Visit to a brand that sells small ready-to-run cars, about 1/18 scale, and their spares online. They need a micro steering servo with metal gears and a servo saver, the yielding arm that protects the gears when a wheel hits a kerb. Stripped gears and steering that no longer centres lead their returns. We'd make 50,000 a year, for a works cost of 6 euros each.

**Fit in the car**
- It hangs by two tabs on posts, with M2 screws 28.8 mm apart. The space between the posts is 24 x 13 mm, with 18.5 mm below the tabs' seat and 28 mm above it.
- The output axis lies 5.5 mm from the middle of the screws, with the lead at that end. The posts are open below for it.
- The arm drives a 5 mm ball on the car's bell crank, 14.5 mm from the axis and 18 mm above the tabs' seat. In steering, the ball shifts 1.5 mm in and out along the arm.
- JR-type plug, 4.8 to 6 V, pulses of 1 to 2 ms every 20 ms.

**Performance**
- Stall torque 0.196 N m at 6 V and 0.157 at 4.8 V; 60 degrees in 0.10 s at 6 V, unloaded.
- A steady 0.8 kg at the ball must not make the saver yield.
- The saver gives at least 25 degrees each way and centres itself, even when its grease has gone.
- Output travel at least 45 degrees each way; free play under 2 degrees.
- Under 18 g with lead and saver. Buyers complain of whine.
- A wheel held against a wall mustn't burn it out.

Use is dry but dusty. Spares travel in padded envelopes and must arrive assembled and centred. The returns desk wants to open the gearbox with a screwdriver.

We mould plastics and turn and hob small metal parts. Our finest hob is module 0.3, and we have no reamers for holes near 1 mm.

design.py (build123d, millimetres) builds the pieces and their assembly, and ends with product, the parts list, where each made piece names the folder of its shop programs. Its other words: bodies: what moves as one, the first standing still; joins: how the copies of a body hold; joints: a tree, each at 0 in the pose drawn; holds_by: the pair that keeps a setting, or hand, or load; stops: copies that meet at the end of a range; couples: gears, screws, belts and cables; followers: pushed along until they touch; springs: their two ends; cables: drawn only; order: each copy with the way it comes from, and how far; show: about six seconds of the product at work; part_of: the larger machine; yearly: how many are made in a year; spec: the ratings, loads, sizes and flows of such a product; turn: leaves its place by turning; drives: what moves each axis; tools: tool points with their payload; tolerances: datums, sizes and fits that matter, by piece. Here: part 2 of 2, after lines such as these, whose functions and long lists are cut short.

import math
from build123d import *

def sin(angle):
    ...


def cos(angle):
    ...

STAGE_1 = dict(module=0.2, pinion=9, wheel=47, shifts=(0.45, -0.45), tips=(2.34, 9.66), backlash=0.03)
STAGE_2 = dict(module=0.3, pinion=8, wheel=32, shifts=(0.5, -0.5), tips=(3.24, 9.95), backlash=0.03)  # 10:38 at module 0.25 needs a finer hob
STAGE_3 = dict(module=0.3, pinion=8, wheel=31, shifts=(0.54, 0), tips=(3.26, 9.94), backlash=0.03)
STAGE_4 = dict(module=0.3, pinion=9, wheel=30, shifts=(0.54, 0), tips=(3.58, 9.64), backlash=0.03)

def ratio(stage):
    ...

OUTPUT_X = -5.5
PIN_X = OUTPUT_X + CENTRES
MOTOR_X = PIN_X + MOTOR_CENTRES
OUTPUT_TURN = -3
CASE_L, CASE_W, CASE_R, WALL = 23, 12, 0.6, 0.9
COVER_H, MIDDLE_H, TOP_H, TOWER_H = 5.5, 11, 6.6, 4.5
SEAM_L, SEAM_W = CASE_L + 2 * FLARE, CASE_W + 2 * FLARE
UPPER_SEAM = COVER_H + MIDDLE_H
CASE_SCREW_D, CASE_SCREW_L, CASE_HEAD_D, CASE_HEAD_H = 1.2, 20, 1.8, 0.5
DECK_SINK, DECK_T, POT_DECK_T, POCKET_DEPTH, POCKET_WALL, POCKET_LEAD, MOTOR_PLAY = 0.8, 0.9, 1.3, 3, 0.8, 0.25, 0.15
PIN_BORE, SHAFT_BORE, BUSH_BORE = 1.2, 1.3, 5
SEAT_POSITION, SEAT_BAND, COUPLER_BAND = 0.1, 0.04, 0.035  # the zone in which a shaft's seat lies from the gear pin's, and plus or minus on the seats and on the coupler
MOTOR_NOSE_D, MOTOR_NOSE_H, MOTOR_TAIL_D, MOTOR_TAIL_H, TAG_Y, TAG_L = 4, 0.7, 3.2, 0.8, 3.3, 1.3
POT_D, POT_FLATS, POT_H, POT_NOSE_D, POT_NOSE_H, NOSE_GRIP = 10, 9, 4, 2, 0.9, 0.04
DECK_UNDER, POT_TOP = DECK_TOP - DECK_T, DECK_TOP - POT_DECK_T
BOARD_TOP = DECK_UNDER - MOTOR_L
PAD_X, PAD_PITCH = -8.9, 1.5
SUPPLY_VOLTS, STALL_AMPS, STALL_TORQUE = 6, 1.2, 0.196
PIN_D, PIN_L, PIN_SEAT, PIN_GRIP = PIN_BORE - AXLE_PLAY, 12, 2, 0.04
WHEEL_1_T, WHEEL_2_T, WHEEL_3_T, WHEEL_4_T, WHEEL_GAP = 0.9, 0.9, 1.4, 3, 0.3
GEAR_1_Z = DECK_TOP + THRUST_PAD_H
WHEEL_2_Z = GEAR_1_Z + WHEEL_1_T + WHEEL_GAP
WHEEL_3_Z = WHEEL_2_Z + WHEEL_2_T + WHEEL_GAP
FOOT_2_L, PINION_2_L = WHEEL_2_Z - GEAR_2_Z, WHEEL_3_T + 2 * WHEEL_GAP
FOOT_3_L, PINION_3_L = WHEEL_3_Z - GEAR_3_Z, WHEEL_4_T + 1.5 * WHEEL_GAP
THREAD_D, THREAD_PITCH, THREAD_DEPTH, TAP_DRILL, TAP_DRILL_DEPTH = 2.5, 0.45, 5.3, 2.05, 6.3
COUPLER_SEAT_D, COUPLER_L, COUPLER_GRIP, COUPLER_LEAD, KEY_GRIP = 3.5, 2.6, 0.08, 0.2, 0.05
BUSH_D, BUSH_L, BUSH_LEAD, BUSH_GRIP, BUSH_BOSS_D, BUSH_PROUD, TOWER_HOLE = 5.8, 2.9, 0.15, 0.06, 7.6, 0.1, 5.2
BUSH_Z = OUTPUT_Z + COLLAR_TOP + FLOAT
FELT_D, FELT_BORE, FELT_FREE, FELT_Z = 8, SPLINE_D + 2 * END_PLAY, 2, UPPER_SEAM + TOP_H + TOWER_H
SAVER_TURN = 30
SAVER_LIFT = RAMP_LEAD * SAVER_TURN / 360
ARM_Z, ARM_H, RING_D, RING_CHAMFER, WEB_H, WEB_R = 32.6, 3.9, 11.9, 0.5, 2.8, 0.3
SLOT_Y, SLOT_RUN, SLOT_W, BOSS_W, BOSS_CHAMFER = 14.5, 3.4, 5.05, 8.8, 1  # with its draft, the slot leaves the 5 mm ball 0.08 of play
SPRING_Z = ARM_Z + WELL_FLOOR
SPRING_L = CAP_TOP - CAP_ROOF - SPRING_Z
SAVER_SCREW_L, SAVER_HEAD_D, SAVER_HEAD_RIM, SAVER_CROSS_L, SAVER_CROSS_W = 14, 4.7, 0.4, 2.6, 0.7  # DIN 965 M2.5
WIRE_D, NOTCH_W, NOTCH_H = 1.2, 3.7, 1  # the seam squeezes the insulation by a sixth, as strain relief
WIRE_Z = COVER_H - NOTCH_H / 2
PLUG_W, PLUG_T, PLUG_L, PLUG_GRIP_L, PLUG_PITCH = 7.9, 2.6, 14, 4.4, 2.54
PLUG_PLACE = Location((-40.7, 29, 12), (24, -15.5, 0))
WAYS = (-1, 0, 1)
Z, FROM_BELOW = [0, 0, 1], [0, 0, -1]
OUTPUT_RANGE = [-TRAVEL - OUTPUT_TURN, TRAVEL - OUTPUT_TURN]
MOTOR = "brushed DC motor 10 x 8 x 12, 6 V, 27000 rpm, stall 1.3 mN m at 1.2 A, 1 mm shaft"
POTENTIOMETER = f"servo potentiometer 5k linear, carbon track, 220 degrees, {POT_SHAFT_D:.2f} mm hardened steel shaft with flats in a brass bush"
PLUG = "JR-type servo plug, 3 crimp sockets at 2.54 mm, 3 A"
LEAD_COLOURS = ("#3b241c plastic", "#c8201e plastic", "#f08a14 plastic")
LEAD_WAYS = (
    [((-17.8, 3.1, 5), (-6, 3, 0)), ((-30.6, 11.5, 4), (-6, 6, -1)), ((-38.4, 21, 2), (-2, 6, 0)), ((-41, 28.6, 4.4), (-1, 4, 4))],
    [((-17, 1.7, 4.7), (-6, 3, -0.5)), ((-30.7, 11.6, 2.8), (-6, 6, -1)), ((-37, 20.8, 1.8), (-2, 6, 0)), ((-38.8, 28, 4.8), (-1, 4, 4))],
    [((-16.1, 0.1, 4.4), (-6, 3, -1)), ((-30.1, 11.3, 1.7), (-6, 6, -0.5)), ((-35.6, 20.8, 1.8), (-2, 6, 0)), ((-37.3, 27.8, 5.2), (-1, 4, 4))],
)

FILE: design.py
def wire(way):
    """One wire of the lead, from its hole in the board through the notch to its contact in the plug."""
    plug = Plane(PLUG_PLACE)
    inside = [((PAD_X, -way * PAD_PITCH, BOARD_TOP + WIRE_D / 2), (-1, 0, 1.5)), ((-SEAM_L / 2, -way * WIRE_D, WIRE_Z), (-1, 0, 0))]
    barrel = [(plug.from_local_coords((way * PLUG_PITCH, 0, depth)), plug.z_dir) for depth in (0, 3.9)]
    return {"d": WIRE_D, "finish": LEAD_COLOURS[way + 1], "through": [["case", list(point), list(heading)] for point, heading in inside + LEAD_WAYS[way + 1] + barrel]}


def seat(x, z, diameter):
    """The bands of a moulded seat that sets the centre of a gear."""
    return {"at": [x, 0, z], "d": diameter, "size": [-SEAT_BAND, SEAT_BAND], "position": SEAT_POSITION}


product = {
    "name": "Analog micro steering servo with servo saver",
    "yearly": 50000,
    "pieces": {
        "Middle case": {"folder": "middle_case", "material": "PA6", "finish": "black plastic"},
        "Top case": {"folder": "top_case", "material": "PA6-GF30", "finish": "black plastic"},
        "Bottom cover": {"folder": "bottom_cover", "material": "PA6", "finish": "black plastic"},
        "Case screw": {"bought": "thread-forming pan head screw 1.2 x 20, cross recess PH000", "material": "steel", "finish": "nickel", "grams": 0.16,
                       "threads": [{"male": True, "d": CASE_SCREW_D, "pitch": -0.4, "from": [0, 0, 5 - CASE_SCREW_L], "to": [0, 0, -CASE_SCREW_L]}]},
        "Label": {"folder": "label", "material": "PET", "finish": "black plastic"},
        "Board": {"folder": "board", "material": "FR4", "finish": "green plastic"},
        "Motor can": {"bought": MOTOR, "material": "steel", "finish": "nickel", "grams": 2.7},
        "Motor rotor": {"bought": MOTOR, "material": "steel", "finish": "copper", "grams": 1.1},
        "Motor pinion": {"bought": "brass motor pinion, module 0.2, 9 teeth, press bore for a 1 mm shaft", "material": "brass C360", "finish": "brass", "grams": 0.03},
        "Potentiometer": {"bought": POTENTIOMETER, "material": "PBT-GF30", "finish": "green plastic", "grams": 0.5},
        "Potentiometer shaft": {"bought": POTENTIOMETER, "material": "steel", "finish": "steel", "grams": 0.15},
        "Gear pin": {"bought": f"hardened ground steel pin {PIN_D:.2f} x {PIN_L}, 60 HRC", "material": "bearing steel 100Cr6", "finish": "steel", "grams": 0.1},
        "Gear 1": {"folder": "gear_1", "material": "acetal (POM)", "finish": "white plastic"},
        "Pinion 2": {"folder": "pinion_2", "material": "phosphor bronze", "finish": "bronze"},
        "Wheel 2": {"folder": "wheel_2", "material": "brass C360", "finish": "brass"},
        "Pinion 3": {"folder": "pinion_3", "material": "phosphor bronze", "finish": "bronze"},
        "Wheel 3": {"folder": "wheel_3", "material": "brass C360", "finish": "brass"},
        "Output gear": {"folder": "output_gear", "material": "brass C360", "finish": "brass"},
        "Coupler": {"folder": "coupler", "material": "acetal (POM)", "finish": "white plastic"},
        "Thrust washer": {"bought": "washer DIN 433 M1.2, 1.3 x 3 x 0.3, hardened steel", "material": "steel", "finish": "steel", "grams": 0.014},
        "Output bush": {"folder": "output_bush", "material": "phosphor bronze", "finish": "bronze"},
        "Felt washer": {"bought": f"wool felt washer {FELT_BORE:.1f} x {FELT_D} x {FELT_FREE}", "material": "wool felt", "finish": "#b9b4a6 plastic", "grams": 0.02},
        "Saver hub": {"folder": "saver_hub", "material": "PA6-GF30", "finish": "#222326 plastic"},
        "Saver arm": {"folder": "saver_arm", "material": "PA6-GF30", "finish": "#222326 plastic"},
        "Saver spring": {"folder": "saver_spring", "material": "spring steel", "finish": "blackened steel"},
        "Saver cap": {"folder": "saver_cap", "material": "PA6-GF30", "finish": "#222326 plastic"},
        "Saver screw": {"bought": "countersunk screw DIN 965 M2.5x14, cross recess PH1, with locking patch", "material": "steel", "finish": "blackened steel", "grams": 0.56,
                        "threads": [{"male": True, "d": THREAD_D, "pitch": THREAD_PITCH, "from": [0, 0, -1.5], "to": [0, 0, -SAVER_SCREW_L]}]},
        "Plug housing": {"bought": PLUG, "material": "PA6", "finish": "#2a2b2f plastic", "grams": 0.18},
        "Plug contact": {"bought": PLUG, "material": "phosphor bronze", "finish": "tin", "grams": 0.06},
    },
    "bodies": {
        "case": ["Middle case-1"],
        "rotor": ["Motor rotor-1", "Motor pinion-1"],
        "gear 1": ["Gear 1-1"],
        "gear 2": ["Pinion 2-1", "Wheel 2-1"],
        "gear 3": ["Pinion 3-1", "Wheel 3-1"],
        "output": ["Output gear-1", "Coupler-1", "Potentiometer shaft-1", "Saver hub-1", "Saver spring-1", "Saver cap-1", "Saver screw-1"],
        "arm": ["Saver arm-1"],
    },
    "joins": [
        ["Motor pinion-1", "Motor rotor-1", "press"],
        ["Wheel 2-1", "Pinion 2-1", "press"],
        ["Wheel 3-1", "Pinion 3-1", "press"],
        ["Coupler-1", "Output gear-1", "press"],
        ["Coupler-1", "Potentiometer shaft-1", "press"],
        ["Saver hub-1", "Output gear-1", "press"],
        ["Gear pin-1", "Middle case-1", "press"],
        ["Output bush-1", "Top case-1", "press"],
        ["Motor can-1", "Middle case-1", "press"],
        ["Potentiometer-1", "Middle case-1", "press"],
        ["Motor can-1", "Board-1", "solder"],
        ["Potentiometer-1", "Board-1", "solder"],
        ["Label-1", "Middle case-1", "glue"],
        ["Label-2", "Middle case-1", "glue"],
    ],
    "joints": [
        {"name": "output", "type": "hinge", "on": "case", "moves": "output", "at": [OUTPUT_X, 0, BUSH_Z], "axis": Z, "range": OUTPUT_RANGE},
        {"name": "gear 3", "type": "hinge", "on": "case", "moves": "gear 3", "at": [PIN_X, 0, WHEEL_3_Z + WHEEL_3_T], "axis": Z},
        # Gear 2 runs loose on the potentiometer's shaft, which turns slowly with the output; its angle is taken from the case
        {"name": "gear 2", "type": "hinge", "on": "case", "moves": "gear 2", "at": [OUTPUT_X, 0, WHEEL_2_Z + WHEEL_2_T], "axis": Z},
        {"name": "gear 1", "type": "hinge", "on": "case", "moves": "gear 1", "at": [PIN_X, 0, GEAR_1_Z + WHEEL_1_T], "axis": Z},
        {"name": "rotor", "type": "hinge", "on": "case", "moves": "rotor", "at": [MOTOR_X, 0, DECK_UNDER], "axis": Z},
        {"name": "saver", "type": "turn-slide", "on": "output", "moves": "arm", "at": [OUTPUT_X, 0, ARM_Z], "axis": Z,
         "range": {"turn": [-SAVER_TURN, SAVER_TURN], "slide": [0, SAVER_LIFT]}, "holds_by": ["Saver arm-1", "Saver hub-1"]},
    ],
    "stops": [
        *[{"joint": "output", "at": end, "between": ["Output gear-1", "Top case-1"]} for end in OUTPUT_RANGE],
        {"joint": "saver.slide", "at": SAVER_LIFT, "between": ["Saver arm-1", "Saver cap-1"]},
    ],
    "couples": [
        {"follows": "gear 3", "drive": "output", "ratio": -ratio(STAGE_4), "between": ["Pinion 3-1", "Output gear-1"]},
        {"follows": "gear 2", "drive": "gear 3", "ratio": -ratio(STAGE_3), "between": ["Pinion 2-1", "Wheel 3-1"]},
        {"follows": "gear 1", "drive": "gear 2", "ratio": -ratio(STAGE_2), "between": ["Gear 1-1", "Wheel 2-1"]},
        {"follows": "rotor", "drive": "gear 1", "ratio": -ratio(STAGE_1), "between": ["Motor pinion-1", "Gear 1-1"]},
    ],
    "followers": [{"joint": "saver.slide", "between": ["Saver arm-1", "Saver hub-1"], "toward": -1}],
    # On greased ramps (friction 0.1) the arm stays seated up to 0.13 N m and takes 0.19 N m at the end of its travel; the ramps are steep enough to centre it when dry
    "springs": [{"copy": "Saver spring-1", "from": ["arm", [OUTPUT_X, 0, SPRING_Z]], "to": ["output", [OUTPUT_X, 0, SPRING_Z + SPRING_L]]}],
    "drives": [{"joint": "output", "by": ["Motor can-1", "Motor rotor-1"], "rated": 0.157, "peak": STALL_TORQUE, "speed": 600, "brake": False}],
    "tools": [{"on": "Saver arm-1", "at": [OUTPUT_X - SLOT_Y * sin(OUTPUT_TURN), SLOT_Y * cos(OUTPUT_TURN), ARM_Z + ARM_H / 2], "payload_kg": 0.8}],
    # Supply rail: 4.8 to 6 V from the receiver, 1.2 A at stall, by plug (3 A) and the red and brown wires to the board.
    # Logic rail: 4 V, 3 mA, from the board's regulator to controller and potentiometer, so that the feedback is read against its own supply.
    # Motor: a bridge of four 12 A transistors, switched by diagonals with a dead time, and all off between pulses; the two tags are soldered through the board, with a capacitor across them.
    # Potentiometer: its wiper goes to the controller's analog input; its three legs are soldered through the board.
    # Command: the orange wire takes 1 to 2 ms pulses to the controller. No brake, fan or stop button: without pulses the motor is not driven.
    "cables": [wire(way) for way in WAYS],
    "order": [
        {"put": ["Middle case-1"]},
        # Potentiometer and motor are each rammed home on their own; then the board goes over their legs and tags and is soldered from below
        {"put": ["Potentiometer-1", "Potentiometer shaft-1"], "from": FROM_BELOW, "travel": 18},
        {"group": "motor", "steps": [{"put": ["Motor can-1", "Motor rotor-1"]}, {"put": ["Motor pinion-1"], "from": Z, "travel": 5}]},
        {"put": ["@motor"], "from": FROM_BELOW, "travel": 18},
        {"put": ["Board-1"], "from": FROM_BELOW, "travel": 5},
        # From here on the servo stands on its cover, whose pillars back the potentiometer while the output gear is pushed on
        {"put": ["Bottom cover-1"], "from": FROM_BELOW, "travel": 12},
        {"put": ["Thrust washer-1"], "from": Z, "travel": 8},
        {"put": ["Gear pin-1"], "from": Z, "travel": 12},
        {"put": ["Gear 1-1"], "from": Z, "travel": 12},
        {"group": "gear 2", "steps": [{"put": ["Pinion 2-1"]}, {"put": ["Wheel 2-1"], "from": FROM_BELOW, "travel": 5}]},
        {"put": ["@gear 2"], "from": Z, "travel": 12},
        {"group": "gear 3", "steps": [{"put": ["Pinion 3-1"]}, {"put": ["Wheel 3-1"], "from": FROM_BELOW, "travel": 5}]},
        {"put": ["@gear 3"], "from": Z, "travel": 10},
        # The coupler is pressed in flush on a flatted mandrel, over a nest that takes the lug, so that the potentiometer is centred midway between the stops
        {"group": "output", "steps": [{"put": ["Output gear-1"]}, {"put": ["Coupler-1"], "from": FROM_BELOW, "travel": 4}]},
        {"put": ["@output"], "from": Z, "travel": 8},
        {"group": "top", "steps": [{"put": ["Top case-1"]}, {"put": ["Output bush-1"], "from": FROM_BELOW, "travel": 12}]},
        {"put": ["@top"], "from": Z, "travel": 18},
        {"put": [f"Case screw-{n}" for n in (1, 2, 3, 4)], "from": FROM_BELOW, "travel": 22},
        {"put": ["Label-1"], "from": [0, -1, 0], "travel": 5},
        {"put": ["Label-2"], "from": [0, 1, 0], "travel": 5},
        {"put": ["Felt washer-1"], "from": Z, "travel": 8},
        {"put": ["Saver hub-1"], "from": Z, "travel": 6},
        {"put": ["Saver arm-1"], "from": Z, "travel": 8},
        {"put": ["Saver spring-1"], "from": Z, "travel": 8},
        {"put": ["Saver cap-1"], "from": Z, "travel": 10},
        {"put": ["Saver screw-1"], "from": Z, "travel": 16},
        {"put": ["Plug housing-1", "Plug contact-1", "Plug contact-2", "Plug contact-3"], "from": Z, "travel": 20},
    ],
    "show": [
        {"move": {"output": 45}, "seconds": 0.8},
        {"move": {"output": -45}, "seconds": 1},
        {"move": {"output": 85}, "seconds": 1.2},
        {"move": {"output": -85}, "seconds": 1.4},
        {"move": {"output": 0}, "seconds": 0.8},
        {"move": {"saver.turn": 25}, "seconds": 0.5},
        {"move": {"saver.turn": 0}, "seconds": 0.3},
    ],
    # Held closer than the processes' usual bands: the seats that set the gears' centres, the gears' running bores, and the coupler's press fit
    "tolerances": {
        "Middle case": {"datums": [[0, (CASE_W - WALL) / 2, MIDDLE_H], [PIN_X, 0, DECK_UNDER - COVER_H]],
                        "features": [{"at": [PIN_X, 0, DECK_UNDER - COVER_H], "d": PIN_D - PIN_GRIP, "size": [-SEAT_BAND, SEAT_BAND]},
                                     *[seat(x, DECK_UNDER + DECK_T / 2 - COVER_H, nose - NOSE_GRIP) for x, nose in ((OUTPUT_X, POT_NOSE_D), (MOTOR_X, MOTOR_NOSE_D))]]},
        "Top case": {"datums": [[0, (CASE_W - WALL) / 2, 0], [PIN_X, 0, BUSH_Z - UPPER_SEAM]], "features": [seat(OUTPUT_X, BUSH_Z + BUSH_L / 2 - UPPER_SEAM, BUSH_D - BUSH_GRIP)]},
        "Pinion 2": {"features": [{"at": [0, 0, PINION_2_L], "d": SHAFT_BORE, "size": "H9"}]},
        "Pinion 3": {"features": [{"at": [0, 0, PINION_3_L], "d": PIN_BORE, "size": "H9"}]},
        "Output gear": {"features": [{"at": [0, 0, COUPLER_L / 2], "d": COUPLER_SEAT_D, "size": "H8"}]},
        "Coupler": {"features": [{"at": [0, 0, COUPLER_L / 2], "d": COUPLER_SEAT_D + COUPLER_GRIP, "size": [-COUPLER_BAND, COUPLER_BAND]}]},
    },
    "part_of": "radio-controlled car",
    "spec": {"grams": 15, "volts": SUPPLY_VOLTS, "loads": [{"joint": "output", "newton_metres": STALL_TORQUE}]},
}
